A contract packer of cement, feed and minerals still stacks its sacks by hand. It needs a floor-mounted palletising robot arm with a sack gripper, which takes each sack off a roller conveyor and lays it on any of several pallets that stand all round the arm. Some conveyors slope, lengthways or sideways, and the sack has to be taken up square to them.

The packer also owns heavier tools, which must fit the same tool mounting. Its own fitters keep the machines running for two shifts a day, in dust, between 0 and 40 °C. They want to change drives, seals and worn pieces on site with hand tools and a hoist. The arm's position count must survive a battery change, and crash damage should stay in small pieces. If air or power fails, the arm must stay where it is and the sack must stay held.

| Item | Target or limit |
|---|---|
| Load on the tool mounting, gripper included | 165 kg |
| Reach, from the swing axis to the wrist | 2,651 mm |
| Directions served | full circle |
| Sacks | up to 50 kg, 450 mm wide, 85 to 150 mm thick |
| Rate, with a 100° swing each way | 400 sacks an hour |
| Repeat of a placement | within 2 mm |
| Conveyor | rollers at 75 mm centres, 30 mm clear between them, 900 mm between side frames, sloping up to 15° |
| Tool mounting | ISO 9409-1-125-6-M10 |
| Plinth | 1,000 x 700 mm |
| Mass with gripper | 1,300 kg at most |
| Supply | 200 V three-phase, 5 kW average; air at 6 bar |
| Volume | 300 a year |

The designer's answer:

**1. What the load does at full stretch**

The 165 kg weigh 1,620 N. At full reach they hang 2,651 − 285 = 2,366 mm ahead of the shoulder, which is 3,830 N m. With the arm's own weight the shoulder holds about 9,550 N m (estimate). At 110°/s the swinging mass carries about 4.3 kJ (estimate), so its inertia is 2 x 4,300 / 1.92² = 2,330 kg m². A rate of 400 an hour leaves 9 s a cycle.

**2. Six axes, because the conveyors slope**

A four-axis arm with parallel links keeps the gripper level without a bend motor, but it cannot tip it sideways. I therefore use six axes: swivel, shoulder, elbow, roll, bend and twist. The reach is 285 + 1,150 sin 76° + √(1,225² + 250²) = 2,651 mm, with the shoulder at its forward limit.

**3. Holding up the shoulder**

Unaided, the shoulder needs more than twice its reducer's 4,410 N m. A counterweight 0.6 m behind the axis would weigh about a tonne, which breaks the mass limit. Three nested coil springs in a drum pull on a pin 222 mm behind the axis instead. With the arm upright the pull passes through the axis and has no lever. At 76° the lever is 220 mm and the pull about 26 kN, which takes 5,720 N m. That leaves 3,830. At smaller leans the balancer's share falls faster than the load's, and up to nearly 4,400 is left (estimate).

**4. Keeping the wrist motors off the wrist**

Three motors of 8.6 kg at the wrist would add 26 x 9.81 x 1.25 = 320 N m to the elbow. They sit above the elbow axis instead, at most 205 mm ahead of it with the forearm level, and three shafts, one inside the other, run through the forearm. The price is bevel gears and more seals in the wrist.

**5. Torque, axis by axis (N m)**

| Axis | Needed | Reducer, rated | Motor through gearing |
|---|---|---|---|
| Swivel | 7,840 peak, for 3.4 rad/s² | 3,136 (7,840 peak) | 28 x 204 x 0.85 = 4,850 |
| Shoulder, at the worst lean, tool hanging | nearly 4,400 (estimate) | 4,410 | 4,570 |
| Elbow, all stretched level | 3,770 (estimate) | 3,136 (7,840 peak) | 4,780 |
| Roll, 165 kg on a 15° slope | 270 | 980 | 930 |
| Bend, gripper and sack held level | 545 | 980 | 920 |
| Twist, to 240°/s in 0.2 s | about 170 | 490 | 540 |

The reducers are cycloidal, and their main bearings carry the joints. The bend joint has a further bearing in the far cheek of its fork. The swivel's spur mesh has 0.12 mm of play, which is 0.05 mm at full reach.

**6. Iron links, with an aluminium forearm**

The large links are ductile iron, sand-cast hollow. At 300 a year a pattern is worth making, and one casting carries its seats, stops and bosses. The lower arm is a box with 12 mm walls. Its two seats lie 150 mm apart sideways, so that the forearm moves in the machine's middle plane. The forearm is cast aluminium: its plain tube weighs about 7 kg, against 19 in iron.

**7. A full circle with no dead sector**

A fixed stop would block part of the circle. A finger on the turret pushes a swinging stop aside instead, and lays it on a buffer at 182° either way. Behind each buffer stands a mild steel tube, 44 mm across with a 3.2 mm wall. In a crash it folds at about 410 mm² x 300 MPa = 123 kN and is renewed.

The cables make a bow in the base and rise through a 97 mm bore in the swivel's centre, so that 790 mm of harness share the twist. A sleeve then runs up the outside of the lower arm, with a bow at the shoulder and another at the elbow. The tool's air hose has two loops, one for the roll and one for bend and twist.

**8. Taking a sack from between rollers**

Suction leaks on dusty woven sacks and lets go when its supply fails. Two combs of six tines swing under the sack instead. The tines are 20 mm wide at 75 mm pitch, which leaves 5 mm on each side in the 30 mm gaps. Closed, the combs leave 560 mm between their tines, and about 500 between the arms that carry them; open, their tips stand about 650 mm apart. Half a 50 kg sack, even if it lay on the tips, puts 245 N x 0.165 m = 40 N m on a comb, and its cylinder gives 1,400 N x 0.087 m = 120. Check valves on the cylinders keep the combs shut without air. A pad presses the sack from above.

**9. Dust and the fitters**

Lip seals close the grease rooms where shafts pass through, and the rooms have plugs for greasing. Every motor has a spring-applied brake, a pilot and four screws. The battery board has two pack sockets, so the new pack goes in before the old one comes out.

**Making**

- Base, turret, lower arm, elbow housing, wrist tongue, fork and bend housing, drum and balancer bracket: sand-cast ductile iron, milled. Draft is 2° on most faces, with 3 mm of stock on seats.
- Forearm: sand-cast aluminium, machined at both flanges.
- Spur gears: hobbed, case-hardened and ground, as they run at up to 21 m/s.
- Long shafts: sawn from bar or hollow shafting, with ground seats; the wrist's two cross shafts are turned and ground.
- Caps, pins and tool flange: turned.
- Plates, brackets and tines: laser- or plasma-cut, some folded.
- Bought: motors, reducers, bevel gears, bearings, seals, buffers, cylinders, valves and connectors.

**Assembly**

1. Fit the base with its stop and crush tubes, then the turret with the swivel reducer, then the swivel motor.
2. Fit the shoulder reducer and motor, then the lower arm.
3. Close the balancer in a guarded press. Jacking screws hold its springs until the crank pin is in.
4. Fit the elbow housing, roll shaft, forearm, roll reducer, inner shafts and motors.
5. Fit the wrist from the tongue outward, setting the bevel gears with ground rings.
6. Fit the cable plates, harness, connector plate and gripper.

Motors come off without opening the arm's structure, but the arm must be held first, as the brakes are in the motors. A prop can be forgotten, and it cannot hold the arm down where the balancer outpulls its weight. The shoulder and the elbow are therefore locked by two pins of quenched and tempered 42CrMo4, which come with the machine. The shoulder's, 17.5 mm across, goes through the lower arm's stop lug into one of nine holes in the turret. The elbow's, 13.5 mm across, goes from behind through one of ten holes in the elbow housing into the lower arm. The holes stand 15° apart, but the elbow's serve only to 49° of the 86° by which the forearm folds down from square to the lower arm; from beyond that it is first raised, by up to 37°. With the full load held out level the pins carry 5,300 / 0.22 = 24 kN and 3,770 / 0.186 = 20 kN across gaps of 6 mm. That bends them with about 340 and 540 MPa (estimate), where the steel bears 750 and 900; the balancer outpulls the arm by less than 4,400 N m (estimate). If a motor no longer turns its joint, the hoist takes the arm, or a strap holds it down where the balancer outpulls it, while the brake is let off as far as the next hole. A pin can be forgotten too, so a warning plate lies under one screw of each of these two motors. Before a wrist motor comes off, the tool must hang straight down or be taken off.

**Check against the brief**

| Target | Verdict |
|---|---|
| 165 kg | To be tested. With the tool hanging, shoulder and elbow work at about their reducers' rated torque (estimate). Missed when held out level: the elbow goes a fifth over it, and so does the shoulder, at 4,400 + 1,620 x 0.565 = 5,300 N m (estimate), which is over its motor's 4,570 too. The load's centre may lie no more than 340 mm beyond the flange. |
| Reach 2,651 mm | Met |
| Full circle | Met: ±180°, the last 6° each way at creep speed |
| Sacks | Met: 125 kg left after the gripper, about 500 mm wide, 75 to 170 mm thick |
| 400 an hour | To be tested; two 100° swings take about 3 s of the 9 |
| 2 mm repeat | To be tested |
| Conveyor | Met in gaps, width and slope: 20 mm tines, which when open need about 755 mm between side frames at roller height, and whose tips swing about 60 mm below the rollers' tops, where the packer has yet to confirm that the conveyor is clear, or else must clear it; roll ±360° and bend ±130° cover the slope |
| Tool mounting | Met: six M10 on a 125 mm circle, 80 mm recess, 10 mm dowel hole |
| Plinth | Met: 850 x 580 mm with sockets, without plugs |
| 1,300 kg | To be tested: 1,140 kg estimated; weigh the first |
| 5 kW average | To be tested with the control cabinet, which stands apart and is not part of this design; the swings take about 2 x 4.3 kJ / 9 s = 1 kW |
| Dust, 0 to 40 °C | To be tested |
| Two shifts a day | Not shown: the life of reducers, bearings and balancer springs is to be worked out for 16 h x 400 = 6,400 sacks a day |
| Held without air or power | Check valves and brakes fitted; holding to be tested |
| Repair on site | Met for crush tubes and battery, and for motors with the locking pins in; changing seals and reducers is to be tested |
| Position count | Met: two battery sockets |
| Crash damage in small pieces | Missed at the shoulder, whose buffers stand on cast lugs: they must stand on crush tubes too, sized to take the shoulder's crash energy before the balancer's springs go solid at 87° of lean, with the lugs set back so that the working 76° remain. Else to be tested; the swivel has crush tubes and the elbow has pins that bend |

Known weak spots:

- Stretched out level with the full load, the shoulder and the elbow hold more than their reducers' rated torque. Palletising hangs the load below the wrist, but the packer's heavier tools may not. This stays open until the packer says whether they are ever held out level: if so, both reducers and the shoulder's motor must be larger.
- At ±180° the harness twists 228° per metre, more than the 180° for which many robot cables are rated. Its cables and wires are therefore ordered for 360°, which is also sold: the swivel's buffers lie at 182°, or 230° per metre, and the bow may not take its full share.
- The flange gives about 0.5 mm per kN sideways (estimate).
- The outer cheek of the lower arm's fork cannot be fed in casting, so the first castings are to be sectioned there. The cheek helps to carry the balancer's 26 kN, and the arm may drop if it breaks: the mould therefore has a chill there, and every casting gets an ultrasonic test.

The model that follows does not have the shoulder's crush tubes yet. They touch the turret's casting, so they hold up the model's release. So does the packer's answer on tools held out level, as larger reducers would change the castings too. The two locking pins, 180 mm long for the shoulder and 110 for the elbow, are loose tools and are not drawn.

design.py (build123d, millimetres) builds the pieces and their assembly, and ends with product, the parts list, where each made piece names the folder of its shop programs. Its other words: bodies: what moves as one, the first standing still; joins: how the copies of a body hold; joints: a tree, each at 0 in the pose drawn; stops: copies that meet at the end of a range; loops: pins that close a linkage; couples: gears, screws, belts and cables; followers: pushed along until they touch; springs: their two ends; order: each copy with the way it comes from, and how far; show: about six seconds of the product at work; stands: false if it is held, hung or bolted down; mounted: what a wall, door or bench holds; pushed: stays until it is moved on; yearly: how many are made in a year; spec: the ratings, loads, sizes and flows of such a product; drives: what moves each axis; tools: tool points with their payload; harnesses: wires and cables with their ends, holds and runs, cut to length. Part 1 of 5:

FILE: design.py
"""Six-axis palletising robot, 165 kg payload and 2651 mm reach, with a spring balancer and a pneumatic sack gripper."""

import math
from collections import namedtuple
from functools import cache

from build123d import *


# ---------------------------------------------------------------- axes and pose
SHOULDER_X, SHOULDER_Z = 285, 650
ARM_LENGTH, ELBOW_OFFSET, FOREARM_LENGTH, WRIST_LENGTH = 1150, 250, 1225, 225
ARM_LEAN, FOREARM_DIP = 9, 24  # lower arm from upright, forearm below level
ELBOW_ANGLE, BEND_ANGLE = FOREARM_DIP - ARM_LEAN, 90 - FOREARM_DIP

# ---------------------------------------------------------------- shop sizes
STOCK, DRAFT, LEAD_IN = 3, 2, 0.8  # machining stock, degrees of draft, chamfer of a seat
BRUSHED, FACED = 0.3, -(STOCK + 1)  # break of the cut edges of pieces too large to tumble; cast chamfer round a seat, of which facing leaves 1 mm
PRESS, RING_FIT, PLAY = 0.03, 0.012, 0.06  # interference of a trapped sleeve and of a bearing's outer ring (N7); clearance of a pilot or running fit
DOWEL_FIT = {6: 0.012, 10: 0.02}  # dowel: the hole that keeps it is reamed this much under size
DOWEL_SLOT = (0.02, 2)  # the second dowel of a pair stands in a slot: this much wider and longer than it
HUB_FIT = {15: 0.015, 25: 0.03, 30: 0.03, 45: 0.04, 130: 0.09}  # shaft: interference of a keyed hub, which goes on at 140 C or less
PITCH = {3: 0.5, 4: 0.7, 5: 0.8, 6: 1, 8: 1.25, 10: 1.5, 12: 1.75, 16: 2, 20: 2.5}
CLEAR = {3: 3.4, 4: 4.5, 5: 5.5, 6: 6.6, 8: 9, 10: 11, 12: 13.5, 16: 17.5, 20: 22}
HEAD = {3: (5.5, 2.5), 4: (7, 3), 5: (8.5, 4), 6: (10, 5), 8: (13, 6), 10: (16, 8), 12: (18, 10), 16: (24, 14), 20: (30, 17)}  # ISO 4762: head, socket
# Shaft: key width, height, seat depth (DIN 6885). On the hollow roll shaft a small key backs up a fit that carries twice the peak torque
KEY = {15: (5, 5, 3), 22: (6, 6, 3.5), 25: (8, 7, 4), 30: (8, 7, 4), 35: (10, 8, 5), 45: (5, 5, 2.5), 130: (10, 8, 5)}
LOW_KEY, LOW_KEY_LENGTH = (8, 5, 2.5), 16  # on the hollow bend shaft; its hubs have the full keyway
SET_SCREW_LENGTH = 10

# ---------------------------------------------------------------- bought drives
# Motors: flange square and thickness, screw circle and size, pilot, shaft and its length, ends of stator, brake and encoder
Motor = namedtuple("Motor", "square flange pcd screw pilot shaft reach stator brake length")  # the shaft's end is tapped for the same screw (DIN 332)
MAIN_MOTOR = Motor(180, 20, 200, 12, 114.3, 35, 70, 165, 215, 265)
WRIST_MOTOR = Motor(130, 12, 145, 8, 110, 22, 45, 108, 145, 175)
# Reducers, from the output face: case and where it starts and ends, flange likewise, its screws, carrier, bore, length, crank circle
Reducer = namedtuple("Reducer", "case start end flange flange_from flange_to pcd count screw carrier bore length cranks")
SWIVEL = Reducer(370, 10, 120, 440, 55, 90, 410, 16, 12, 320, 130, 125, 220)
SHOULDER = Reducer(328, 8, 120, 370, 40, 78, 348, 24, 12, 290, 30, 125, 150)
ELBOW = Reducer(284, 8, 105, 325, 35, 65, 304, 16, 12, 250, 30, 110, 130)
ROLL = Reducer(130, 12, 103, 184, 12, 97, 168, 12, 8, 148, 58, 100, 0)
BEND = Reducer(160, 6, 66, 190, 30, 50, 175, 12, 8, 132, 30, 72, 0)
TWIST = Reducer(112, 5, 50, 140, 5, 35, 126, 12, 6, 104, 15, 47, 0)
BEND_PILOT, TWIST_SUNK = 88, 6  # the spigot of the bend reducer's carrier; depth of the twist reducer's screw heads
WRIST_RATIO = 70  # of the roll and bend reducers
MOTOR_GAP = 90  # from a main reducer's back to its motor's flange
# Lip seals, DIN 3760: shaft, outside, width. The swivel pinion's teeth pass through theirs, so it is pressed in before the motor
MOTOR_SEAL, SWIVEL_SEAL, ROLL_SEAL = (55, 78, 10), (72, 95, 10), (80, 100, 10)
BUFFER_D, BUFFER_T = 32, 12  # of the swivel's and the shoulder's stops

# ---------------------------------------------------------------- base and turret
BASE_TOP, BASE_CEILING, FOOT_TOP, BASE_BACK, BOX_TOP = 160, 130, 35, -480, 230
TURRET_FACE, DECK_CEILING, DECK_TOP, SWIVEL_MOTOR_Z = BASE_TOP + SWIVEL.flange_to, 331, 352, 392
SWIVEL_MODULE, CENTRE_TEETH, SWIVEL_TEETH, SWIVEL_MOTOR_ANGLE, CENTRE_GEAR_Z = 2.5, 106, 26, 118, 303
TUBE_D, TUBE_BORE, TUBE_COLLAR, TUBE_SEAL = 105, 97, 138, 130  # cable tube; its collar is pressed in under the reducer's carrier
# The swivel's grease drains over that collar, along a groove under the carrier and down a well to a plug in the pedestal
DRAIN_ANGLE, DRAIN_WIDTH, DRAIN_DEPTH, DRAIN_FROM, DRAIN_WELL, DRAIN_FACE, DRAIN_Z = 60, 12, 4, 66, 142, 214, 143
DOG_Z, POST_X, POST_TOP = 330, -448, 342
# The turret's finger swings the swivel's stop aside, which lies on a buffer from 182 degrees either way
STOP_X, STOP_Z, STOP_T, STOP_WIDTH, STOP_LENGTH, STOP_SWING = -368, 262, 28, 32, 134, 31
STOP_SHOULDER, STOP_PLAY = 40, 0.5  # length of its screw's shoulder, and its end play
# Each buffer stands on a steel tube that folds up in a crash, and is then renewed. At about 125 kN (150 at most) over 30 mm, tube and rubbing finger take the 4.3 kJ of full speed at full reach
CRUSH_D, CRUSH_WALL, CRUSH_LENGTH, CRUSH_FLOOR = 44, 3.2, 66, 18
ROOT_Y, HEAD_Y, ARM_FACE, ARM_PARTING = -90, -240, -340, -270  # the lower arm's two seats, its outer face and widest line
SHOULDER_RING_Y, SHOULDER_MOTOR_Y = ROOT_Y + SHOULDER.flange_to, ROOT_Y + SHOULDER.length + MOTOR_GAP
ELBOW_RING_Y, ELBOW_MOTOR_Y = HEAD_Y + ELBOW.flange_to, HEAD_Y + ELBOW.length + MOTOR_GAP

# ---------------------------------------------------------------- balancer
PIVOT_X, BALANCER_Y, CRANK = -330, -200, 222
DRUM_R, DRUM_BORE, DRUM_BACK, DRUM_FRONT, DRUM_BOSS, COVER_D, COVER_T = 146, 256, -208, 298, 151, 302, 25
MOUTH_FLAT = 148  # the drum's mouth and cover have flats where they pass the cheeks
CHEEK_IN, CHEEK_OUT, PEDESTAL_Z = 157, 196, 400  # trunnion cheeks from the drum's axis; the far one's seat
PIVOT_BEARING, CAP_SPIGOT = (40, 80, 23), 5
TRUNNION_SEAL, EYE_SEALS = (60, 72, 8), ((50, 80, 8), (50, 72, 8))
ROD_D, ROD_LENGTH, EYE_NECK, EYE_WIDTH, COVER_SPIGOT = 40, 460, 72, 40, 8
EYE_SPACER_T, FORK_PLAY, FORK_SLOT = 12, 0.2, 56  # the lower arm's fork: play between its milled bosses, and its width as cast
Spring = namedtuple("Spring", "wire outer coils free hand seat front")  # seat: on the spring plate, from the rod's end; front: its other seat
# Together they pull 12 kN with the arm upright and 26 kN at full reach, so that their torque follows the sine of the lean
# They work between 325 and 715 MPa; their ends are ground, they are shot-peened, and their free lengths are those after presetting
GUIDE_D, GUIDE_LENGTH, GUIDE_FLANGE_T, GUIDE_PILOT = 108, 188, 5, 98  # of the guide on which the inner spring stands and slides
COVER_GROOVE = 13  # depth of the springs' seats in the cover
GROOVE_X = DRUM_FRONT - COVER_SPIGOT + COVER_GROOVE
OUTER_SPRING, MIDDLE_SPRING = Spring(23, 246, 8, 675, "right", -42, GROOVE_X), Spring(18, 190, 10.5, 670, "left", -37, GROOVE_X)
INNER_SPRING = Spring(14, 144, 13.5, 650, "right", -32, GROOVE_X - GUIDE_FLANGE_T)
SPRINGS = {"Outer": OUTER_SPRING, "Middle": MIDDLE_SPRING, "Inner": INNER_SPRING}
PIN_CAP_Y, PIN_FLOOR_Y = -345, -151

# ---------------------------------------------------------------- elbow gearbox, forearm and wrist
MOTOR_PLATE_X, GEARBOX_BACK, GEARBOX_FRONT, COLLAR_FACE = 205, 225, 330, 1022
FOREARM_END = COLLAR_FACE - ROLL.flange_to
WRIST_MODULE, WHEEL_TEETH, PINION_TEETH, IDLER_TEETH, MOTOR_SPREAD = 2, 100, 50, 57, 27
BEND_WHEEL_X, ROLL_WHEEL_X, ROLL_BEARING_X, ROLL_CAP_X, WHEEL_WIDTH = 272, 290, 332, 346, 14
ROLL_SHAFT, BEND_SHAFT, TWIST_SHAFT = (45, 35, 311, 910), (30, 20, 271, 1190), (15, 0, 252, 1208.5)  # outside, bore, from, to
NECK_FACE, TONGUE_NEAR, TONGUE_HUB = COLLAR_FACE - FOREARM_LENGTH, -58, 72
IDLER_X, FOOT_X, FLANGE_X = WRIST_MODULE * IDLER_TEETH, 140, 200
CHEEK_R, CHEEK_NEAR, CHEEK_FAR, BEND_COVER_Y, IDLER_GEAR_Y = 74, 62, 98, -140, 81
Bevel = namedtuple("Bevel", "module teeth face bore hub front back")  # catalogue mitre gears with H7 bores; the bore's front and back from the apex
BEND_BEVEL, TWIST_BEVEL = Bevel(2.5, 30, 12, 30, 50, 38, 56), Bevel(2, 20, 8, 15, 28, 16, 31)
FLANGE_D, FLANGE_PCD, FLANGE_RECESS = 160, 125, 80  # ISO 9409-1-125-6-M10

# ---------------------------------------------------------------- gripper, from the tool flange's face
SPACER_LENGTH, SPACER_D, SPACER_FLANGE_T, FRAME_T = 250, 100, 14, 12
COMB_Y, COMB_Z, COMB_LENGTH, COMB_SWING = 255, -298.5, 400, 50
TINES, TINE_PITCH, TINE_T, TINE_WIDTH, TINE_DROP, TINE_REACH = 6, 75, 10, 20, 243, 200
RAIL_OUT, RAIL_DROPS, ARM_X, PILLOW_X = 35, (82, 178), 165, 112
LEVER_X, LEVER_LENGTH, HORN_LENGTH, RAM_Y, RAM_Z = 80, 95, 84.5, 115, -198
PAD_Z, PAD_LIFT, PAD_STROKE = -397, 40, 100  # it lies on a sack of 135, and holds those from 75 to 170

# ---------------------------------------------------------------- harness
CABLE_Y, SLEEVE_D, CLAMP_HEIGHT, CLAMP_SPAN = -400, 54, 35, 84
SHEET_T, PLATE_T, PLATE_RADIUS = 3, 6, 8  # sheet; plate for what is tapped or stands out, and its bends


# ================================================================ planes, patterns and features
def up(z, x=0, y=0):
    return Plane((x, y, z), (1, 0, 0), (0, 0, 1))


def down(z, x=0, y=0):
    return Plane((x, y, z), (1, 0, 0), (0, 0, -1))


def near(y, x=0, z=0):
    return Plane((x, y, z), (1, 0, 0), (0, -1, 0))


def far(y, x=0, z=0):
    return Plane((x, y, z), (1, 0, 0), (0, 1, 0))


def ahead(x, y=0, z=0):
    return Plane((x, y, z), (0, 1, 0), (1, 0, 0))


def behind(x, y=0, z=0):
    return Plane((x, y, z), (0, 1, 0), (-1, 0, 0))


def spun(plane, angle):
    """The plane turned about its own normal."""
    return Plane(plane.location * Rot(0, 0, angle))


def radial(radius, angle, z):
    """A plane that touches a cylinder about z."""
    return Plane((*polar(radius, angle), z), (*polar(1, angle - 90), 0), (*polar(1, angle), 0))


def polar(radius, angle):
    return radius * math.cos(math.radians(angle)), radius * math.sin(math.radians(angle))


def ring(pcd, count, start=0):
    return [polar(pcd / 2, start + 360 * k / count) for k in range(count)]


def grid(width, height, x=0, y=0):
    return sorted({(x + i * width / 2, y + j * height / 2) for i in (-1, 1) for j in (-1, 1)})


def groups(radius, angles, start=0):
    """Three like groups of holes, one on each post of a reducer's carrier."""
    return [polar(radius, start + 120 * k + a) for k in range(3) for a in angles]


def outline(corners):
    """A sketch through corners (x, y); a third number rounds that corner, or chamfers it if negative."""
    if sum(a[0] * b[1] - a[1] * b[0] for a, b in zip(corners, [*corners[1:], corners[0]])) < 0:
        corners = corners[::-1]
    points, turns = [Vector(*c[:2]) for c in corners], []
    for k, (corner, p) in enumerate(zip(corners, points)):
        size = corner[2] if len(corner) > 2 else 0
        a, b = (points[k - 1] - p).normalized(), (points[(k + 1) % len(points)] - p).normalized()
        half = math.radians(a.get_angle(b)) / 2
        back = size / math.tan(half) if size > 0 else -size
        crown = [p + (a + b).normalized() * (size / math.sin(half) - size)] if size > 0 else []
        turns.append([p + a * back, *crown, p + b * back] if size else [p])
    edges = []
    for turn, following in zip(turns, [*turns[1:], turns[0]]):
        if len(turn) > 1:
            edges.append(Edge.make_three_point_arc(*turn) if len(turn) == 3 else Edge.make_line(*turn))
        if (turn[-1] - following[0]).length > 1e-6:
            edges.append(Edge.make_line(turn[-1], following[0]))
    return Face(Wire(edges))


def oblong(x0, x1, y0, y1, radius=0):
    return [(x0, y0, radius), (x1, y0, radius), (x1, y1, radius), (x0, y1, radius)]


def flipped(corners):
    """A side view's corners, for a plane that faces the far side."""
    return [(x, -z, *rest) for x, z, *rest in corners]


def turn(profile, plane=Plane.XY, mode=Mode.ADD):
    """Revolves a profile of (radius, height) about the plane's normal."""
    revolve(plane.location * (Plane.XZ.location * outline(profile)), Axis(plane.origin, plane.z_dir), mode=mode)


def pad(corners, plane, height, mode=Mode.ADD):
    extrude(plane.location * outline(corners), height, dir=plane.z_dir, mode=mode)


def rod(d, plane, height, mode=Mode.ADD):
    add(Solid.make_cylinder(d / 2, height, plane), mode=mode)


def drafted(corners, plane, height, edge=0, draft=DRAFT):
    """A cast pad that rises from the plane with draft; edge rounds its top, or chamfers it if negative."""
    with BuildPart() as block:
        extrude(outline(corners), height, taper=draft)
        if edge:
            (fillet if edge > 0 else chamfer)(block.faces().sort_by(Axis.Z)[-1].edges(), abs(edge))
    return plane.location * block.part


def flank(plane, x, y, height, toward):
    """A plane on the side of a drafted pad, above the point (x, y) of its outline; it faces toward that angle."""
    out, lean = Vector(*polar(1, toward)), math.tan(math.radians(DRAFT))
    return Plane(plane.location * Plane(Vector(x, y, height) - out * height * lean, Vector(0, 0, 1).cross(out), out + Vector(0, 0, lean)).location)


def boss(d, plane, depth, edge=3):
    """A round cast boss, d across at the plane, that widens down into the casting."""
    turn([(0, 0), (d / 2, 0, edge), (d / 2 + depth * math.tan(math.radians(DRAFT)), -depth), (0, -depth)], plane)


def sleeve(outside, bore, length, edge=0.5):
    """Profile of a plain ring or pin with broken edges."""
    inner = -edge if bore else 0
    return [(bore / 2, 0, inner), (outside / 2, 0, -edge), (outside / 2, length, -edge), (bore / 2, length, inner)]


# A round room cleared above its plane, round a spigot if there is one; fit: its wall is a seat with a lead-in at that height
Seat = namedtuple("Seat", "plane d height spigot fit", defaults=(0, 0))
# A rectangular face cleared above its plane
Flat = namedtuple("Flat", "plane width length height")
# The rim of an opening, faced within an outline
Rim = namedtuple("Rim", "plane corners height")
# Holes below their plane; thread: its depth, if they are tapped; spot: diameter and height of a spot face or counterbore above it
Holes = namedtuple("Holes", "plane spots d depth thread pitch spot ream", defaults=(0, 0, None, False))
# A round-ended key seat or slot below its plane, along the plane's x
Keyseat = namedtuple("Keyseat", "plane width length depth")
# The edge between two milled faces, along the plane's x; the metal lies toward its y
Chamfer = namedtuple("Chamfer", "plane length")
# 90 degree countersinks, d across at their plane, in the mouths of holes that stay open
Sinks = namedtuple("Sinks", "plane spots d")


def bore(plane, d, depth):
    """A fitting bore below the plane."""
    return Seat(plane.offset(-depth), d, depth, fit=depth)


def tapped(plane, spots, size, thread, through=False, pitch=0):
    pitch = pitch or PITCH[size]
    return Holes(plane, spots, size, thread if through else thread + 3 * pitch, thread, pitch)


def cleared(plane, spots, size, depth, spot=0):
    """Clearance holes for screws whose heads bear on the plane."""
    return Holes(plane, spots, CLEAR[size], depth, spot=(math.ceil(HEAD[size][0]) + 2, spot) if spot else None)


def dowel_holes(plane, spots, d, depth):
    """A reamed hole that locates on the first dowel, and a slot on the second that points at it."""
    (x0, y0), (x1, y1) = spots
    slot = spun(Plane(plane.location * Pos(x1, y1)), math.degrees(math.atan2(y1 - y0, x1 - x0)))
    return [Holes(plane, spots[:1], d, depth, ream=True), Keyseat(slot, *(d + more for more in DOWEL_SLOT), depth)]


def grease_port(plane, spots, depth, spot=0):
    return Holes(plane, spots, 10, depth, depth if depth < 20 else 11, 1, (18, spot) if spot else None)  # M10 x 1


def cutters(cut):
    """The solids that a machined feature takes away."""
    with BuildPart() as tool:
        if isinstance(cut, Flat):
            Box(cut.width, cut.length, cut.height, align=(Align.CENTER, Align.CENTER, Align.MIN))
        elif isinstance(cut, Rim):
            pad(cut.corners, Plane.XY, cut.height)
        elif isinstance(cut, Keyseat):
            with BuildSketch():
                SlotOverall(cut.length, cut.width)
            extrude(amount=cut.depth, both=True)
        elif isinstance(cut, Sinks):
            turn([(0, -2), (cut.d / 2 - 2, -2), (cut.d / 2 + 1, 1), (0, 1)])
        elif isinstance(cut, Chamfer):
            pad([(LEAD_IN + 1, 1), (-1, 1), (-1, -LEAD_IN - 1)], ahead(-cut.length / 2), cut.length)
        elif isinstance(cut, Seat):
            r, s, c = cut.d / 2, cut.spigot / 2, LEAD_IN
            wall = [(r, cut.fit - c), (r + c, cut.fit)] if cut.fit and not s else [(r, cut.height)]
            core = list(dict.fromkeys([(s - c, cut.height), (s - c, cut.fit), (s, cut.fit - c)])) if cut.fit and s else [(s, cut.height)]
            turn([(s, 0), (r, 0), *wall, *core])
        else:
            r, drill = cut.d / 2, (cut.d - cut.pitch) / 2
            mouth = [(r, 0), (cut.spot[0] / 2, 0), (cut.spot[0] / 2, cut.spot[1]), (0, cut.spot[1])] if cut.spot else [(r, 0), (0, 0)]
            floor = [(drill, -cut.depth), (drill, -cut.thread), (r, -cut.thread)] if 0 < cut.thread < cut.depth else [(r, -cut.depth)]
            turn([(0, -cut.depth), *floor, *mouth])
    return [cut.plane.location * Pos(*spot) * tool.part for spot in getattr(cut, "spots", [(0, 0)])]


def machine(cuts):
    if cuts:
        add([tool for cut in cuts for tool in cutters(cut)], mode=Mode.SUBTRACT)


def keyway_top(shaft):
    return shaft / 2 + KEY[shaft][1] - KEY[shaft][2] + 0.3


def keyway(shaft, z0, z1):
    """Cuts a hub's keyway (DIN 6885) on the +x side."""
    pad(oblong(0, keyway_top(shaft), -KEY[shaft][0] / 2, KEY[shaft][0] / 2), up(z0), z1 - z0, Mode.SUBTRACT)


def fitted_key(shaft, z0, z1):
    """The key that a bought shaft comes with."""
    width, height, seat = KEY[shaft]
    pad(oblong(shaft / 2 - seat, shaft / 2 - seat + height, -width / 2, width / 2), up(z0), z1 - z0)


def keyseat(shaft, z, length, key=None):
    width, _, seat = key or KEY[shaft]
    return Keyseat(Plane((shaft / 2, 0, z), (0, 0, 1), (1, 0, 0)), width, length, seat)


def set_screw_holes(hub, shaft, z):
    """Two M6 threads through a hub: over the key, and a quarter turn on."""
    return [tapped(radial(hub / 2, angle, z), [(0, 0)], 6, (hub - shaft) / 2 + 1, through=True) for angle in (0, 90)]


# A fold across a flat blank: a point of its line, the direction in which the flange lies, angle (+ is up) and inner radius
Fold = namedtuple("Fold", "at toward angle radius")


def k_factor(fold, thickness):
    return 0.38 if fold.radius <= thickness else 0.43 if fold.radius <= 3 * thickness else 0.5


def allowance(fold, thickness):
    return math.radians(abs(fold.angle)) * (fold.radius + k_factor(fold, thickness) * thickness)


def setback(angle, radius, thickness, outside):
    """From a fold's line to the sharp corner of its inside or outside faces."""
    return (radius + thickness * outside) * math.tan(math.radians(angle / 2)) - allowance(Fold(0, 0, angle, radius), thickness) / 2


def blank(corners, holes=(), windows=()):
    """A flat sketch with round holes (diameter, spots) and windows."""
    with BuildSketch() as flat:
        add(outline(corners))
        for d, spots in holes:
            with Locations(*spots):
                Circle(d / 2, mode=Mode.SUBTRACT)
        for window in windows:
            add(outline(window), mode=Mode.SUBTRACT)
    return flat.sketch.face()


def folded(flat, thickness, folds, edge=0):
    """The blank with its folds made, the outermost first."""
    sheet = plate(flat, thickness, edge=edge).solid()
    for fold in folds:
        way, length, sign = Vector(*polar(1, fold.toward)), allowance(fold, thickness), math.copysign(1, fold.angle)
        start = Vector(*fold.at) - way * (length / 2)
        hinge = Axis(start + Vector(0, 0, thickness + fold.radius if sign > 0 else -fold.radius), way.cross(Vector(0, 0, sign)))
        kept = sheet.split(Plane(start, z_dir=way), Keep.BOTTOM)
        flange = sheet.split(Plane(start + way * length, z_dir=way), Keep.TOP).translate(way * -length).rotate(hinge, abs(fold.angle))
        edge = max(kept.faces(), key=lambda face: face.center().dot(way))
        sheet = kept.fuse(Solid.revolve(edge, abs(fold.angle), hinge), flange, tol=1e-4).solid()
    return sheet


ARM = Pos(SHOULDER_X, 0, SHOULDER_Z) * Rot(0, ARM_LEAN, 0)  # z along the lower arm
CASING = ARM * Pos(0, 0, ARM_LENGTH) * Rot(0, ELBOW_ANGLE, 0)  # on the elbow axis, x along the forearm
WRIST = CASING * Pos(FOREARM_LENGTH, 0, ELBOW_OFFSET)
FORK = WRIST * Rot(0, BEND_ANGLE, 0)  # x toward the tool flange
HAND = FORK * Pos(WRIST_LENGTH, 0, 0) * Rot(0, -90, 0)  # on the flange's face, z up
FLOOR = Location()
PIVOT = Vector(PIVOT_X, BALANCER_Y, SHOULDER_Z)
CRANK_PIN = (ARM * Pos(-CRANK, BALANCER_Y, 0)).position
DRUM = Pos(PIVOT) * Rot(0, -(CRANK_PIN - PIVOT).get_angle(Vector(1, 0, 0)), 0)  # x along the rod
EYE_X = (CRANK_PIN - PIVOT).length
PLATE_X = EYE_X - EYE_NECK - ROD_LENGTH
CLAMP_SCREWS = grid(CLAMP_SPAN, 0)


def on(frame, plane, angle=0):
    """The place of a piece whose z is the plane's normal."""
    return frame * plane.location * Rot(0, 0, angle)


def at(place, x=0, y=0, z=0):
    return [round(v, 4) for v in (place * Pos(x, y, z)).position]


def way(place, x=0, y=0, z=1):
    return [round(v, 7) for v in (place * Pos(x, y, z)).position - place.position]


def motor_seat(plane, motor, wall, drain, seal=MOTOR_SEAL):
    """Pilot, seal seat and screw holes for a main motor; toward the angle drain, a groove lets out any grease that passes the seal."""
    return [bore(plane, motor.pilot, 8), bore(plane.offset(-8), seal[1], seal[2] + 4), Seat(plane.offset(-wall), 74, wall - 22),
            tapped(plane, ring(motor.pcd, 4, 45), motor.screw, 23), Keyseat(Plane(spun(plane, drain).location * Pos(90, 0)), 8, 84, 6)]


FOOT_SIDE = [(330, 290, 70), (170, 290, 40), (110, 255, 60), (-110, 255, 60), (-170, 290, 40), (-330, 290, 70)]
FOOT = FOOT_SIDE + [(-x, -y, r) for x, y, r in FOOT_SIDE]
PEDESTAL = [(0, 20), (246, 20), (244, 40), (228, 42, 12), (203, 150, 16), (172, 153, 6), (170, BASE_TOP + 4 + STOCK), (0, BASE_TOP + 4 + STOCK)]
BASE_ROOM = [(0, -STOCK), (216, -STOCK), (186, BASE_CEILING - 2, 16), (49, BASE_CEILING - 2, 12), (48, 180), (0, 180)]
ANCHORS = grid(580, 380) + grid(450, 500)  # eight holes of 22 for M20 anchors
JACK_HOLES = grid(350, 470)  # for M8 levelling screws
BASE_PARTING = -FACED - STOCK  # the sole's chamfer lies below it
PLATE_Z = 118
PLATE_SCREWS = grid(256, 184) + grid(0, 184)
SWIVEL_CARRIER_SCREWS = groups(125, (-27, -9, 9, 27))
POST_SCREWS, GLAND_HOLE = grid(40, 0, POST_X, 0), [(POST_X + 23, 75)]
BASE_CLAMP = spun(down(100, -185), 90)
BASE_EARTH, STOP_PIVOT = behind(-308, -70, 168), up(STOP_Z, STOP_X)
STOP_LUGS = {side: spun(up(BASE_PARTING, STOP_X), side * STOP_SWING) for side in (-1, 1)}
CRUSH_X, CRUSH_HEIGHT = 84, STOP_Z + STOP_T / 2 - BASE_PARTING
STOP_GAP = STOP_WIDTH / 2 + BUFFER_T + CRUSH_LENGTH - CRUSH_HEIGHT * math.tan(math.radians(DRAFT))  # from the stop's middle to the foot of a lug
PILLARS = [(oblong(CRUSH_X - 48, CRUSH_X + 48, side * STOP_GAP, side * (STOP_GAP + 78), 15), plane) for side, plane in STOP_LUGS.items()]
STOP_BEAM = [(STOP_X - 35, 45, 30), (-372, 125, 6), (-330, 150, 6), (-300, 85, 30)]
STOP_SUNK = STOP_SHOULDER - STOP_T - STOP_PLAY  # the shoulder stands in a bored hole
CRUSH_SEATS = [flank(plane, CRUSH_X, side * STOP_GAP, CRUSH_HEIGHT, -90 * side) for side, plane in STOP_LUGS.items()]
DRAIN_PAD = spun(up(90), DRAIN_ANGLE)
DRAIN_PORT = flank(DRAIN_PAD, DRAIN_FACE, 0, DRAIN_Z - DRAIN_PAD.origin.Z, 0)
BASE_CUTS = [
    Flat(down(0, -75), 830, 586, 10),
    cleared(down(BASE_CEILING), SWIVEL_CARRIER_SCREWS, 16, BASE_TOP - BASE_CEILING + 8, spot=6),
    tapped(BASE_CLAMP, CLAMP_SCREWS, 6, 14),
    Seat(up(BASE_TOP + 4), 360, 10), bore(up(BASE_TOP + 4), SWIVEL.carrier + PLAY, 4),
    bore(up(BASE_TOP), TUBE_COLLAR, 6 + DRAIN_DEPTH),
    Keyseat(spun(up(BASE_TOP, *polar((DRAIN_FROM + DRAIN_WELL) / 2, DRAIN_ANGLE)), DRAIN_ANGLE), DRAIN_WIDTH, DRAIN_WELL - DRAIN_FROM + DRAIN_WIDTH, DRAIN_DEPTH),
    Holes(up(BASE_TOP), [polar(DRAIN_WELL, DRAIN_ANGLE)], 10, 25), grease_port(DRAIN_PORT, [(0, 0)], DRAIN_FACE - DRAIN_WELL),
    Holes(up(FOOT_TOP), ANCHORS, 22, FOOT_TOP, spot=(42, 8)), tapped(up(FOOT_TOP + STOCK), JACK_HOLES, 8, FOOT_TOP + STOCK, through=True),
    Flat(up(BOX_TOP, POST_X - 6, -13), 92, 104, 8), Chamfer(spun(up(BOX_TOP, BASE_BACK, -13), -90), 90), tapped(up(BOX_TOP), POST_SCREWS, 8, 14),
    Seat(STOP_PIVOT, 68, 8), bore(STOP_PIVOT, 20, STOP_SUNK), tapped(STOP_PIVOT.offset(-STOP_SUNK), [(0, 0)], 16, 26),
    *[tapped(plane, [(0, 0)], 8, 14) for plane in CRUSH_SEATS], tapped(BASE_EARTH, [(0, 0)], 6, 13),
    tapped(up(BOX_TOP - STOCK), GLAND_HOLE, 16, 19, True, pitch=1.5),
    tapped(behind(BASE_BACK, 0, PLATE_Z), PLATE_SCREWS, 6, 14)]
BASE_SINKS = [Sinks(up(FOOT_TOP), ANCHORS, 23), Sinks(up(FOOT_TOP + STOCK), JACK_HOLES, 9)]


def stop_frame():
    """A pillar for each of the swivel's buffers, and the beam between them on which its stop turns."""
    with BuildPart() as frame:
        add(drafted(STOP_BEAM + [(x, -y, r) for x, y, r in STOP_BEAM[::-1]], up(BOX_TOP - 20), STOP_Z - BOX_TOP + 8, 5))
        for corners, plane in PILLARS:
            add(drafted(corners, plane, CRUSH_HEIGHT + 28, 3))
            fillet(frame.edges(Select.NEW).filter_by_position(Axis.Z, BOX_TOP - 19, STOP_Z), 6)
    return frame.part


@cache
def base_casting():
    with BuildPart() as base:
        add(drafted(FOOT, up(BASE_PARTING), FOOT_TOP + STOCK - BASE_PARTING, 6))
        turn(PEDESTAL)
        add(drafted(oblong(BASE_BACK - 40, -275, -150, 150, 24), up(BASE_PARTING), BOX_TOP - STOCK - BASE_PARTING, 14))  # connector box
        fillet(base.edges(Select.NEW), 8)
        add(stop_frame())
        add(drafted(oblong(-330, -120, -112, 112, 24), up(BASE_PARTING), 145, 14))  # cable tunnel
        for y in (-92, 92):  # ribs that lead a crash from the box to the pedestal
            loft([up(z).location * outline(oblong(-292, reach, y - half, y + half, 6)) for z, reach, half in ((128, -165, 15), (BOX_TOP - 12, -262, 11))])
        add(drafted(oblong(POST_X - 42, POST_X + 38, -56, 30, 8), up(BOX_TOP - 8), 8 + STOCK, FACED))
        boss(58, STOP_PIVOT.offset(STOCK), 18, FACED)
        for angle in (40, 140, 220, 320):
            loft([Rot(0, 0, angle) * (up(z).location * outline(oblong(190, reach, -half, half, 5))) for z, reach, half in ((30, 325, 11), (138, 206, 8))])
        add(drafted(oblong(180, DRAIN_FACE, -16, 16, 6), DRAIN_PAD, 68, 3))
        fillet(base.edges(Select.NEW), 2)
        split(bisect_by=ahead(BASE_BACK))
        for corners, plane in [(FOOT, up(BASE_PARTING)), (oblong(BASE_BACK, -275, -150, 150, 6), up(BASE_PARTING)), *PILLARS]:
            add(drafted(corners, plane, -FACED, draft=45).mirror(plane))
        for at in ANCHORS:  # the spot faces run out in a cast dish
            turn([(0, -1.5), (20.5, -1.5), (22, 0), (0, 0)], up(FOOT_TOP + STOCK, *at), Mode.SUBTRACT)
        turn(BASE_ROOM, mode=Mode.SUBTRACT)
        pad(oblong(-128, 128, 14, BOX_TOP - 22, 14), ahead(BASE_BACK + 20), 160, Mode.SUBTRACT)
        pad(oblong(-116, 116, PLATE_Z - 82, PLATE_Z + 82, 16), ahead(BASE_BACK), 30, Mode.SUBTRACT)
        pad(oblong(-92, 92, 16, 126, 14), ahead(-310), 170, Mode.SUBTRACT)
        add(drafted(oblong(-55, 55, -18, 18, 12), BASE_CLAMP.offset(-34), 34))
        boss(24, BASE_EARTH, 10, 1)
    return base.part


def make_base():
    with BuildPart() as base:
        add(base_casting())
        machine(BASE_CUTS)
        machine(BASE_SINKS)
    return base.part


# ================================================================ turret
DECK = [(0, TURRET_FACE - STOCK), (224, TURRET_FACE - STOCK, FACED), (224, 302, 8), (262, 305, 5), (262, 324, 5), (230, 327, 8), (222, 350, 12), (83, 350, 3),
        (81, DECK_TOP + 6, 2), (0, DECK_TOP + 6)]
DECK_ROOM = [(0, 240), (182, 240), (182, DECK_CEILING, 10), (51, DECK_CEILING), (51, DECK_TOP + 2), (56, DECK_TOP + 7), (56, 380), (0, 380)]
# About the shoulder axis, from the reducer's seat toward the motor
SHOULDER_BARREL = [(0, -STOCK), (235, -STOCK, 2), (236, 12), (235, 24, 4), (200, 26, 10), (197, 72, 30), (168, 112, 30), (164, 186, 6), (150, 186, 6),
                   (147, 128, 6), (128, 128, 4), (126, 137 + STOCK), (0, 137 + STOCK)]
SHOULDER_ROOM = [(0, -10), (161, -10), (160, 68, 14), (112, 106, 20), (33, 106), (33, 150), (0, 150)]
LEG = {0: [(60, 335, 4), (226, 335, 4), (238, 385, 40), (275, 420, 80), (385, 470, 100), (440, 560, 4), (100, 690, 4), (84, 600, 200)],
       166: [(68, 335, 4), (146, 335, 4), (164, 385, 40), (205, 440, 80), (285, 492, 100), (300, 560, 4), (134, 620, 4), (92, 540, 200)]}
LEG_ROOM = {24: [(90, 372, 14), (207, 372, 14), (218, 402, 14), (262, 447, 4), (180, 474, 30), (106, 556, 4)],
            144: [(96, 372, 14), (146, 372, 14), (162, 402, 14), (226, 476, 6), (172, 510, 30), (120, 564, 4)]}
LEG_WINDOW = (132, 440)  # for the core's print
LEG_HEEL = {-56: [(62, 335, 4), (170, 335, 4), (170, 347, 4), (63, 347, 4)], 0: [(60, 335, 4), (180, 335, 4), (180, 400, 4), (70, 430, 4)]}
WING = [(306, -140, 45, -234, -150), (345, -165, 45, -276, -135), (400, -190, 22, -336, -286), (462, -222, -20, -389, -346)]  # z, x0, x1, y0, y1
CHEEK = [(-420, 632, 70), (-386, 724, 70), (-276, 724, 50), (-228, 680, 20), (-90, 680, 14), (-18, 608, 14), (-18, 452, 8), (-222, 452, 30), (-262, 474, 30)]
CHEEK_RIM = [(-128, 678, 4), (-91, 678, 12), (-20, 607, 12), (-20, 522, 4), (-60, 522, 4), (-60, 590, 10), (-128, 658, 4)]
CHEEK_RIB = [(-352, 577, 2), (-232, 491, 4), (-252, 476, 4)]
LIFTING_PADS = [(-196, 642), (-196, 564)]
LIFTING_HOLES = [spot for at in LIFTING_PADS for spot in grid(80, 0, *at)]
BRACKET_Y, BRACKET_SCREWS = BALANCER_Y - CHEEK_OUT - 2, grid(70, 56, -130, 497)
SHOULDER_RING, SHOULDER_MOTOR = near(SHOULDER_RING_Y, SHOULDER_X, SHOULDER_Z), spun(far(SHOULDER_MOTOR_Y, SHOULDER_X, SHOULDER_Z), 180)
SWIVEL_MOTOR = spun(up(SWIVEL_MOTOR_Z, *polar(SWIVEL_MODULE * (CENTRE_TEETH + SWIVEL_TEETH) / 2, SWIVEL_MOTOR_ANGLE)), SWIVEL_MOTOR_ANGLE)
NEAR_CAP, FAR_CAP = near(BALANCER_Y - CHEEK_OUT, PIVOT_X, SHOULDER_Z), far(BALANCER_Y + CHEEK_OUT, PIVOT_X, SHOULDER_Z)
CAP_SCREWS = ring(116, 6)
# Cast lugs carry the shoulder's buffers, which the arm meets 61 degrees back and 78 forward; the springs would be solid at 87
STOP_RADIUS, SHOULDER_LUGS = 220, {side: spun(near(0, SHOULDER_X, SHOULDER_Z), angle) for side, angle in ((1, 53), (-1, -113))}
SHOULDER_BUFFERS = [flank(plane, STOP_RADIUS, 0, 73, -90 * side) for side, plane in SHOULDER_LUGS.items()]
LIMIT_HOLES = [polar(STOP_RADIUS, a) for a in (-3, 12, 27, 105, 120, 135)]  # for further stops, to narrow the range
# Like the first three of those, these take the pin that locks the shoulder through the lower arm's stop lug
LOCK_HOLES, LOCK_ANGLE = [polar(STOP_RADIUS, a) for a in range(-93, -3, 15)], -21.5
FAR_FOOT = up(PEDESTAL_Z, -165, BALANCER_Y + 174)
FOOT_SCREWS = grid(84, 76)
DOG_SCREWS, SWIVEL_PORTS = grid(0, 56, 282, 0), [polar(160, -35), polar(150, 225)]  # filler and vent
RIM_HOLES = [polar(247, a) for a in (-60, -30, 60, 80, 215)]  # for swivel limit dogs
RISER_X, RISER_Z = 54, 610  # the harness rises along the swivel's axis to this pad
DECK_CLAMP, RISER_CLAMP, MOTOR_CLAMP = up(390, 18, -135), spun(flank(far(0), RISER_X, -RISER_Z, 65, 180), 90), spun(far(170, 152, 502), 35)


def trunnion_seat(plane):
    depth = CAP_SPIGOT + PIVOT_BEARING[2]
    return [Seat(plane, 146, 8), bore(plane, PIVOT_BEARING[1] - RING_FIT, depth), bore(plane.offset(-depth), TRUNNION_SEAL[1], CHEEK_OUT - CHEEK_IN + STOCK - depth),
            tapped(plane, CAP_SCREWS, 8, 16)]


TURRET_CUTS = [
    Seat(down(TURRET_FACE), 470, 10), bore(down(TURRET_FACE), SWIVEL.case + PLAY, 32), tapped(down(TURRET_FACE), ring(SWIVEL.pcd, SWIVEL.count), 12, 24),
    bore(down(DECK_CEILING), TUBE_SEAL, 16), Seat(down(DECK_TOP + 7), TUBE_D + 3, 12),
    Seat(SWIVEL_MOTOR, 242, 40), *motor_seat(SWIVEL_MOTOR, MAIN_MOTOR, 96, 0, SWIVEL_SEAL),
    Seat(FAR_FOOT, 176, 8), tapped(FAR_FOOT, FOOT_SCREWS, 16, 29),
    tapped(down(DOG_Z - 27), DOG_SCREWS, 16, 27, through=True),
    *[tapped(plane, CLAMP_SCREWS, 6, 14) for plane in (DECK_CLAMP, RISER_CLAMP, MOTOR_CLAMP)], *[tapped(plane, [(0, 0)], 8, 14) for plane in SHOULDER_BUFFERS],
    Holes(up(328), RIM_HOLES, 13.5, 26), grease_port(up(356), SWIVEL_PORTS, 25), grease_port(SHOULDER_MOTOR, [(0, 104)], 33),
    Seat(SHOULDER_RING, 390, 6), bore(SHOULDER_RING, SHOULDER.case + PLAY, 44), tapped(SHOULDER_RING, ring(SHOULDER.pcd, SHOULDER.count), 12, 26),
    Holes(SHOULDER_RING.offset(STOCK), LIMIT_HOLES, 18, 30), Holes(SHOULDER_RING.offset(STOCK), LOCK_HOLES, 18, 22),
    Seat(SHOULDER_MOTOR, 262, 8), *motor_seat(SHOULDER_MOTOR, MAIN_MOTOR, 33, -90),
    *trunnion_seat(NEAR_CAP), Flat(near(BRACKET_Y, -168, 565), 176, 216, 8),
    Holes(near(BRACKET_Y), LIFTING_HOLES, 12, 44, 24, PITCH[12]), tapped(near(BRACKET_Y), BRACKET_SCREWS, 6, 14)]
TURRET_SINKS = [Sinks(up(325.5), RIM_HOLES, 15.5), Sinks(down(304), flipped(RIM_HOLES), 15.5), Sinks(near(BRACKET_Y), LIFTING_HOLES, 13),
                Sinks(SHOULDER_RING.offset(STOCK), LIMIT_HOLES + LOCK_HOLES, 19), Sinks(far(SHOULDER_RING_Y + 25, SHOULDER_X, SHOULDER_Z), flipped(LIMIT_HOLES), 20)]


def leg_loft(sections):
    with BuildPart() as leg:
        loft([near(y).location * outline(corners) for y, corners in sections.items()], ruled=True)
    return leg.part


@cache
def turret_casting():
    cheek_plane = near(BALANCER_Y - CHEEK_IN)
    with BuildPart() as turret:
        add(leg_loft(LEG))
        add(leg_loft(LEG_HEEL))
        rod(312, far(0, SHOULDER_X, SHOULDER_Z), 200, Mode.SUBTRACT)
        turn(DECK)
        turn(SHOULDER_BARREL, far(SHOULDER_RING_Y, SHOULDER_X, SHOULDER_Z))
        for side, plane in SHOULDER_LUGS.items():
            add(drafted([(199, 0, 4), (242, 0, 4), (*polar(242, 18 * side), 8), (*polar(200, 18 * side), 4)], plane, 92))
        add(drafted([(*polar(r, -a), 6) for r, a in ((186, 53), (242, 53), (242, 71), (186, 71))], far(0, SHOULDER_X, SHOULDER_Z), 48, 4))  # backs the upper lug
        add(drafted(flipped(oblong(RISER_X, 122, RISER_Z - 22, RISER_Z + 22, 6)), far(0), 118))
        # the wing and cheek that carry the balancer's near trunnion
        loft([up(z).location * outline(oblong(*sides, 12)) for z, *sides in WING], ruled=True)
        add(drafted(CHEEK, cheek_plane, 33, 6))
        add(drafted(CHEEK_RIB, cheek_plane.offset(31), 7, 1))
        add(drafted(CHEEK_RIM, cheek_plane.offset(23), 16, 3))
        fillet(turret.edges(Select.NEW), 2)
        boss(140, NEAR_CAP.offset(STOCK), 16, FACED)
        for x, z in LIFTING_PADS:
            add(drafted(oblong(x - 58, x + 58, z - 22, z + 22, 12), cheek_plane.offset(27), 14 + STOCK, FACED))
            fillet(turret.edges(Select.NEW), 5)
        add(drafted(oblong(-176, -84, 460, 536, 8), cheek_plane.offset(27), 14 + STOCK, FACED))
        fillet(turret.edges(Select.NEW), 2)
        # seats on the deck and the leg: swivel motor, far bracket, limit dog and two cable clamps
        add(drafted(oblong(-92, 92, -92, 92, 26), SWIVEL_MOTOR.offset(-82), 82 + STOCK, FACED, draft=0))
        add(drafted(oblong(-62, 62, -56, 56, 14), FAR_FOOT.offset(-88), 88 + STOCK, FACED, draft=0))
        fillet(turret.edges(Select.NEW), 5)
        add(drafted(oblong(240, 308, -48, 48, 12), up(DOG_Z - 27), 27))
        pad(oblong(216, 292, -18, 18, 4), up(STOP_Z - 6), 52)  # the finger for the swivel's stop
        for plane, height in ((DECK_CLAMP, 50), (MOTOR_CLAMP, 20)):
            pad(oblong(-54, 54, -16, 16, 12), plane.offset(-height), height)
        for spot in SWIVEL_PORTS:
            boss(26, up(356, *spot), 12, 2)
        turn(DECK_ROOM, mode=Mode.SUBTRACT)
        add(leg_loft(LEG_ROOM), mode=Mode.SUBTRACT)
        rod(48, far(140, *LEG_WINDOW), 40, Mode.SUBTRACT)
        turn(SHOULDER_ROOM, far(SHOULDER_RING_Y, SHOULDER_X, SHOULDER_Z), Mode.SUBTRACT)
        rod(66, SWIVEL_MOTOR.offset(-92), 100, Mode.SUBTRACT)
    return turret.part


def make_turret():
    with BuildPart() as turret:
        add(turret_casting())
        machine(TURRET_CUTS)
        machine(TURRET_SINKS)
    return turret.part


# The far trunnion's bracket stands behind the drum
FAR_CHEEK = [(-424, 628, 70), (-386, 726, 70), (-268, 726, 70), (-106, 450, 30), (-106, PEDESTAL_Z + 10, 4), (-224, PEDESTAL_Z + 10, 4), (-228, 462, 50)]
BRACKET_CUTS = [Flat(down(PEDESTAL_Z, *tuple(FAR_FOOT.origin)[:2]), 136, 124, 8), cleared(FAR_FOOT.offset(30), FOOT_SCREWS, 16, 30, spot=6), *trunnion_seat(FAR_CAP)]


@cache
def balancer_bracket_casting():
    middle, x = FAR_FOOT.origin.Y, FAR_FOOT.origin.X
    foot = oblong(x - 62, x + 62, PEDESTAL_Z - 4, PEDESTAL_Z + 34, 3)
    with BuildPart() as bracket:
        for corners, half, edge in ((FAR_CHEEK, 17, 3), (foot, 56, 0)):
            add(drafted(corners, near(middle), half, edge, draft=1.2))
        mirror(about=near(middle))
        boss(138, FAR_CAP.offset(STOCK), 12, FACED)
    return bracket.part


def make_balancer_bracket():
    with BuildPart() as bracket:
        add(balancer_bracket_casting())
        machine(BRACKET_CUTS)
    return bracket.part


# ================================================================ lower arm
SHANK = [(30, -128, 180, -108), (130, -112, 188, -108), (240, -93, 189, -112), (380, -101, 178, -128), (600, -116, 158, -162), (820, -131, 137, -198),
         (960, -134, 135, -222), (1100, -126, 126, -243)]
SHANK_WALL, SHANK_BEVEL = 12, (50, 40)
ROOT = [(0, -4 - STOCK), (156, -4 - STOCK), (158, 8, 4), (186, 12, 14), (193, 180), (191, 226, 24), (174, 252, 8), (0, 252)]  # from the reducer's seat outward
ROOT_ROOM = [(0, 34), (171, 34, 16), (178, 180), (174, 234, 18), (0, 234)]
WINDOWS = [(-55, 49), (86, 156), (202, 280)]
HEAD_DISC = [(0, -4 - STOCK), (134, -4 - STOCK), (135, 4, 3), (149, 6, 6), (151, 30), (147, 99.5, 9), (128, 99.5, 5), (124, 52, 4), (0, 52)]
HEAD_HUB = [(0, 45), (46, 45), (42, 84, 16), (0, 88)]
HEAD_BLEND = [(-76, 900, 12), (76, 900, 12), (88, 1016, 160), (143, 1108, 12), (-143, 1108, 12), (-88, 1016, 160)]
ROOT_BLEND = [(-84, 310, 20), (-97, 186, 110), (-172, 96, 20), (-20, 96, 20), (-20, 310, 20)]
LUG = [(-120, 128, 10), (-178, 92, 40), (-292, 70, 66), (-292, -48, 66), (-130, -138, 10)]
ROOT_STOP = [(*polar(178, -6), 5), (*polar(246, -9), 8), (*polar(250, -21.5), 100), (*polar(246, -34), 8), (*polar(178, -40), 5)]
ELBOW_RIB = [(11, -170, 4), (11, -218, 4), (-64, -208, 150), (*polar(200, -128), 4), (*polar(169, -128), 4), (*polar(179, -107), 160)]
ARM_BOSSES = [(96, 958), (-78, 469)]
CORE_WINDOWS = [oblong(-18, 62, 446, 564, 32), oblong(-25, 25, 887, 937, 24)]
INNER_WINDOWS = [oblong(-22, 48, 345, 415, 34), oblong(-22, 48, 700, 770, 34)]
ROOT_SCREWS = {16: groups(90, (-22, 0, 22)), 12: groups(130, (-24, -12, 0, 12, 24))}
HEAD_SCREWS = {16: groups(84, (-10, 10), 30), 10: groups(110, (-27.5, -16.5, -5.5, 5.5, 16.5, 27.5), 30)}
ROOT_WEB, HEAD_WEB = near(ROOT_Y - 32), near(HEAD_Y - 50, 0, ARM_LENGTH)
PIN_CAP, PIN_CAP_SCREWS = near(PIN_CAP_Y, -CRANK), ring(98, 12, 15)
CABLE_PLATES = near(CABLE_Y + CLAMP_HEIGHT + SHEET_T)
LOWER_PLATE_SCREWS, UPPER_PLATE_SCREWS = [(72, 356), (-36, 256)], [(74, 626), (-34, 836)]
PIN_VENT, HEAD_PORT, ROOT_PORT = [(-CRANK, 0)], [(0, ARM_LENGTH)], 42
FORK_GAP = PIVOT_BEARING[2] + 2 * EYE_SPACER_T + FORK_PLAY
FORK_FACES = [Seat(side(BALANCER_Y, -CRANK).offset(-FORK_GAP / 2), 60, 6) for side in (near, far)]  # faced through the crank pin's bore
ARM_CUTS = [
    Seat(far(ROOT_Y + 4), 330, 60), bore(far(ROOT_Y + 4), SHOULDER.carrier + PLAY, 4),
    Seat(far(HEAD_Y + 4, 0, ARM_LENGTH), 336, 40), bore(far(HEAD_Y + 4, 0, ARM_LENGTH), ELBOW.carrier + PLAY, 4),
    *[cleared(ROOT_WEB, spots, size, 32, spot=4) for size, spots in ROOT_SCREWS.items()],
    *[cleared(HEAD_WEB, spots, size, 50, spot=4) for size, spots in HEAD_SCREWS.items()],
    Seat(PIN_CAP, 130, 8), bore(near(-271, -CRANK), PIVOT_BEARING[0] - RING_FIT, 271 + PIN_FLOOR_Y), tapped(PIN_CAP, PIN_CAP_SCREWS, 6, 22),
    Holes(CABLE_PLATES, LOWER_PLATE_SCREWS + UPPER_PLATE_SCREWS, 6, 44, 14, PITCH[6]),
    Holes(far(-108), flipped(LOWER_PLATE_SCREWS), 6.6, 36), Holes(far(-162), flipped(UPPER_PLATE_SCREWS), 6.6, 58),  # for the screws that hold it on the mill
    Holes(far(-128), PIN_VENT, 6.6, 50),  # lets the air out under the crank pin
    Holes(far(-21), flipped([polar(STOP_RADIUS, LOCK_ANGLE)]), 18, 126),  # for the pin that locks the shoulder
    Holes(far(-184, 0, ARM_LENGTH), flipped([polar(186, -107)]), 14, 30),  # for the elbow's, which comes through a hole in the housing's rim
    grease_port(near(HEAD_Y - 85), HEAD_PORT, 56, spot=5), grease_port(ROOT_WEB, [polar(95, -ROOT_PORT)], 32, spot=4),
    Keyseat(spun(far(ROOT_Y, *polar(50, -ROOT_PORT)), ROOT_PORT), 12, 102, 4)]  # leads the grease from that port to the reducer's bore

def shank_section(z, x0, x1, inner, wall=0):
    """A box with two broad bevels on its outer side, widest at the parting."""
    x0, x1, inner, outer = x0 + wall, x1 - wall, inner - wall, ARM_FACE + wall
    wide, deep = (size - wall / 2 for size in SHANK_BEVEL)
    lean = (inner - ARM_PARTING) * math.tan(math.radians(DRAFT))
    return up(z).location * outline([(x0, ARM_PARTING), (x0 + 1, outer + deep, 22), (x0 + wide, outer, 30), (x1 - wide, outer, 30), (x1 - 1, outer + deep, 22),
                                     (x1, ARM_PARTING), (x1 - lean, inner, 22 - wall), (x0 + lean, inner, 22 - wall)])


def root_window(start, end):
    """A window between two spokes of the root."""
    with BuildSketch() as window:
        Circle(166)
        Circle(60, mode=Mode.SUBTRACT)
        add(outline([(0, 0), polar(400, start), polar(400, (start + end) / 2), polar(400, end)]), mode=Mode.INTERSECT)
        fillet(window.vertices(), 14)
    return window.sketch.face()


@cache
def lower_arm_skin():
    with BuildPart() as arm:
        loft([shank_section(*row) for row in SHANK])
        add(drafted(HEAD_BLEND, near(-284), 55, 9))
        add(drafted(ROOT_BLEND, near(ARM_PARTING), 42, 14))
        add(drafted(flipped(ROOT_BLEND), far(ARM_PARTING), 150, 10))
        turn([(0, 52), (126, 52), (130, 110), (0, 110)], near(HEAD_Y, 0, ARM_LENGTH), Mode.SUBTRACT)
        turn(ROOT, near(ROOT_Y))
        boss(88, near(ARM_FACE - 5), 5, 2)
        turn(HEAD_DISC, near(HEAD_Y, 0, ARM_LENGTH))
        turn(HEAD_HUB, near(HEAD_Y, 0, ARM_LENGTH))
        fillet(arm.edges(Select.NEW), 6)
        for angle in (90, 210, 330):  # raised fields between the screw groups
            add(drafted([(25, -14, 6), (126, -48, 6), (138, 0, 60), (126, 48, 6), (25, 14, 6)], spun(HEAD_WEB.offset(-4), angle), 22, 4))
            fillet(arm.edges(Select.NEW), 3)
            add(drafted([(56, -18, 8), (108, -36, 8), (116, 0, 60), (108, 36, 8), (56, 18, 8)], spun(HEAD_WEB.offset(-58), angle), 37, 6), mode=Mode.SUBTRACT)
        turn([(0, -8), (46, -8), (44, 29, 8), (0, 29)], near(HEAD_Y, 0, ARM_LENGTH), Mode.SUBTRACT)  # grease rooms behind them and the hub
        # the balancer's lug
        add(drafted(LUG, near(ARM_PARTING), 68, 7))
        fillet(arm.edges(Select.NEW), 6)
        add(drafted(flipped(LUG), far(ARM_PARTING), 142, 4))
        turn([(0, -10), (80, -10, 4), (88, 2), (0, 2)], PIN_CAP, Mode.SUBTRACT)  # the dish round the pin's cap
        boss(120, PIN_CAP.offset(STOCK), 15, FACED)
        add(drafted(flipped(oblong(-264, -150, 50, 92, 4)), far(ARM_PARTING), 24))  # lug for the zero mark
        # stop lugs of the shoulder and the elbow
        add(drafted(flipped(ROOT_STOP), far(-140), 42))
        add(drafted([(x, -z, 5) for x, z in (polar(204, -10), polar(242, -10), polar(246, -21.5), polar(242, -33), polar(204, -33))], far(-110), 89))
        add(drafted(flipped(ELBOW_RIB), far(-232, 0, ARM_LENGTH), 48))
        for at in LOWER_PLATE_SCREWS + UPPER_PLATE_SCREWS:
            boss(22, near(CABLE_PLATES.origin.Y, *at), 29, 1)
            fillet(arm.edges(Select.NEW), 4)
        for at in ARM_BOSSES:
            boss(52, near(ARM_FACE - 3, *at), 44, 5)
            fillet(arm.edges(Select.NEW), 3)
        turn([(0, -74), (38, -74, 5), (41, 10), (0, 10)], PIN_CAP, Mode.SUBTRACT)
    return arm.part


@cache
def lower_arm_core():
    """The hollow of shank and root, with its prints through the windows."""
    with BuildPart() as core:
        loft([shank_section(*row, SHANK_WALL) for row in [*SHANK[1:-1], (1045, -130, 130, -235)]])
        rod(280, near(-200, 0, ARM_LENGTH), 160, Mode.SUBTRACT)
        turn(ROOT_ROOM, near(ROOT_Y))
        for at in ARM_BOSSES:  # hollow from inside
            boss(24, near(ARM_FACE - 3 + SHANK_WALL, *at), 56, 6)
        for start, end in WINDOWS:
            extrude(near(ARM_FACE + 36).location * root_window(start, end), 76, dir=(0, -1, 0), taper=DRAFT)
        for window in CORE_WINDOWS:
            add(drafted(window, near(ARM_FACE + 20), 60))
        for window in INNER_WINDOWS:
            add(drafted(flipped(window), far(-220), 110))
    return core.part


@cache
def lug_core():
    """The slot in which the balancer's eye swings, with a boss for each spacer."""
    with BuildPart() as core:
        pad([(-310, -150), (-120, -150), (-169, -96, 4), (-140, -80), (-140, 80), (-169, 96, 4), (-120, 150), (-310, 150)],
            near(BALANCER_Y + FORK_SLOT / 2), FORK_SLOT)
        for face in FORK_FACES:
            turn([(0, STOCK), (26, STOCK), (28, -6), (0, -6)], face.plane, Mode.SUBTRACT)
    return core.part


@cache
def lower_arm_casting():
    with BuildPart() as arm:
        add(lower_arm_skin())
        add(lower_arm_core(), mode=Mode.SUBTRACT)
        add(lug_core(), mode=Mode.SUBTRACT)
    return arm.part


def make_lower_arm():
    with BuildPart() as arm:
        add(lower_arm_casting())
        machine(ARM_CUTS + FORK_FACES)
    return arm.part


# ================================================================ elbow housing
def gearbox_outline(inset=0):
    """Across the forearm's axis: round the wheels, and the two motors on the far side."""
    corners = [(-122 + inset, -88 + 0.7 * inset, 121 - inset), (75 + 0.18 * inset, -153 + inset, 90 - inset), (220 - inset, -153 + inset, 46 - inset)]
    return corners + [(y, -z, r) for y, z, r in corners[::-1]]


ELBOW_PARTING, WEB_T = -138, 17
ELBOW_BARREL = [(0, -STOCK), (199, -STOCK), (200.5, 37), (200, 42, 3), (172, 44, 8), (168, 70, 20), (128, 118, 20), (126, 135 + STOCK, 2), (0, 135 + STOCK)]
ELBOW_ROOM = [(0, -10), (139, -10), (138, 66, 14), (100, 104, 20), (33, 104), (33, 150), (0, 150)]
WEB = [(-40, 150, 10), (-10, 198, 20), (105, 226, 60), (140, 318, 20), (326, 318, 10), (326, 102, 20), (154, -124, 10), (60, -60, 10)]
APRON = [(326, 104, 6), (156, -120, 6), (140, -108, 6), (306, 112, 6), (306, 200, 6), (326, 200, 6)]  # the wall that shields the elbow motor
# Behind the web a closed box joins the barrel to the gearbox: its side view, that of its core, its far face and its walls; the core's print leaves by a window
ELBOW_BOX = [(316, 95, 6), (151, -110, 6), (84, -106, 8), (84, 84, 8), (GEARBOX_BACK + 6, 84, 7), (GEARBOX_BACK + 6, 312, 8), (316, 312, 8)]
ELBOW_BOX_ROOM = [(306, 106, 14), (158, -92, 14), (100, -60, 14), (100, 72, 14), (GEARBOX_BACK + 18, 72, 20), (GEARBOX_BACK + 18, 190, 14), (306, 190, 14)]
ELBOW_BOX_Y, ELBOW_WALL, ELBOW_WINDOW, MOTOR_ROOM = 96, 12, (196, 26), 138
APRON_PAD = Plane((292, 122, 59), (0, 1, 0), (224, 0, -170))  # for the user's brackets
APRON_HOLES = tapped(APRON_PAD.offset(14), grid(40, 0), 8, 14)
STOP_EAR = [(*polar(185, -30), 5), (*polar(222, -8), 60), (*polar(226, 20), 150), (*polar(226, 38), 150), (*polar(222, 55), 20), (*polar(185, 66), 5), (*polar(172, 15), 5)]
STOP_ARC = [(191, -4), (214, -4), (213, 28, 3), (192, 28, 3)]
MOTOR_CENTRES = WRIST_MODULE * (WHEEL_TEETH + PINION_TEETH) / 2
ROLL_MOTOR_AT, BEND_MOTOR_AT = polar(MOTOR_CENTRES, MOTOR_SPREAD), polar(MOTOR_CENTRES, -MOTOR_SPREAD)
GEARBOX_SCREWS = [(x, side * y) for side in (-1, 1) for x, y in ((-108, 39), (-42, 107), (50, 137), (135, 146), (213, 100))] + [(213, 0)]
GEARBOX_DOWELS = [(-115, 0), (213, 50)]
FOREARM_SCREWS, FOREARM_PILOT = ring(237, 12, 135), 150
ROLL_BEARING, ROLL_CAP_D, ROLL_CAP_SCREWS = (45, 68, 12), 100, ring(84, 4, 45)
ELBOW_RING, ELBOW_MOTOR = near(ELBOW_RING_Y), spun(far(ELBOW_MOTOR_Y), -90)
# Two pins in rubber sleeves, which the arm's rib meets about 2 degrees past either end of the range.
# They bear twice the drive's peak torque; in a crash they bend, and are renewed
SECOND_STOP = 135
ELBOW_STOPS, ELBOW_RIM_HOLES = [polar(200, 6), polar(180, SECOND_STOP)], [polar(186, a) for a in range(167, 310, 15)]
EAR_HOLE = [polar(197, -9)]
STOP_SLEEVE, STOP_SHANK = (32, 25, 22), 46  # outside, bore, length; the pin's depth in the housing
GUARD_SCREWS = grid(0, 56, -162, 188)
WEB_CLAMP = spun(near(-143, 170, 258), 90)
BOX_FRONT, BOX_BACK = ahead(GEARBOX_FRONT, 0, ELBOW_OFFSET), behind(GEARBOX_BACK, 0, ELBOW_OFFSET)
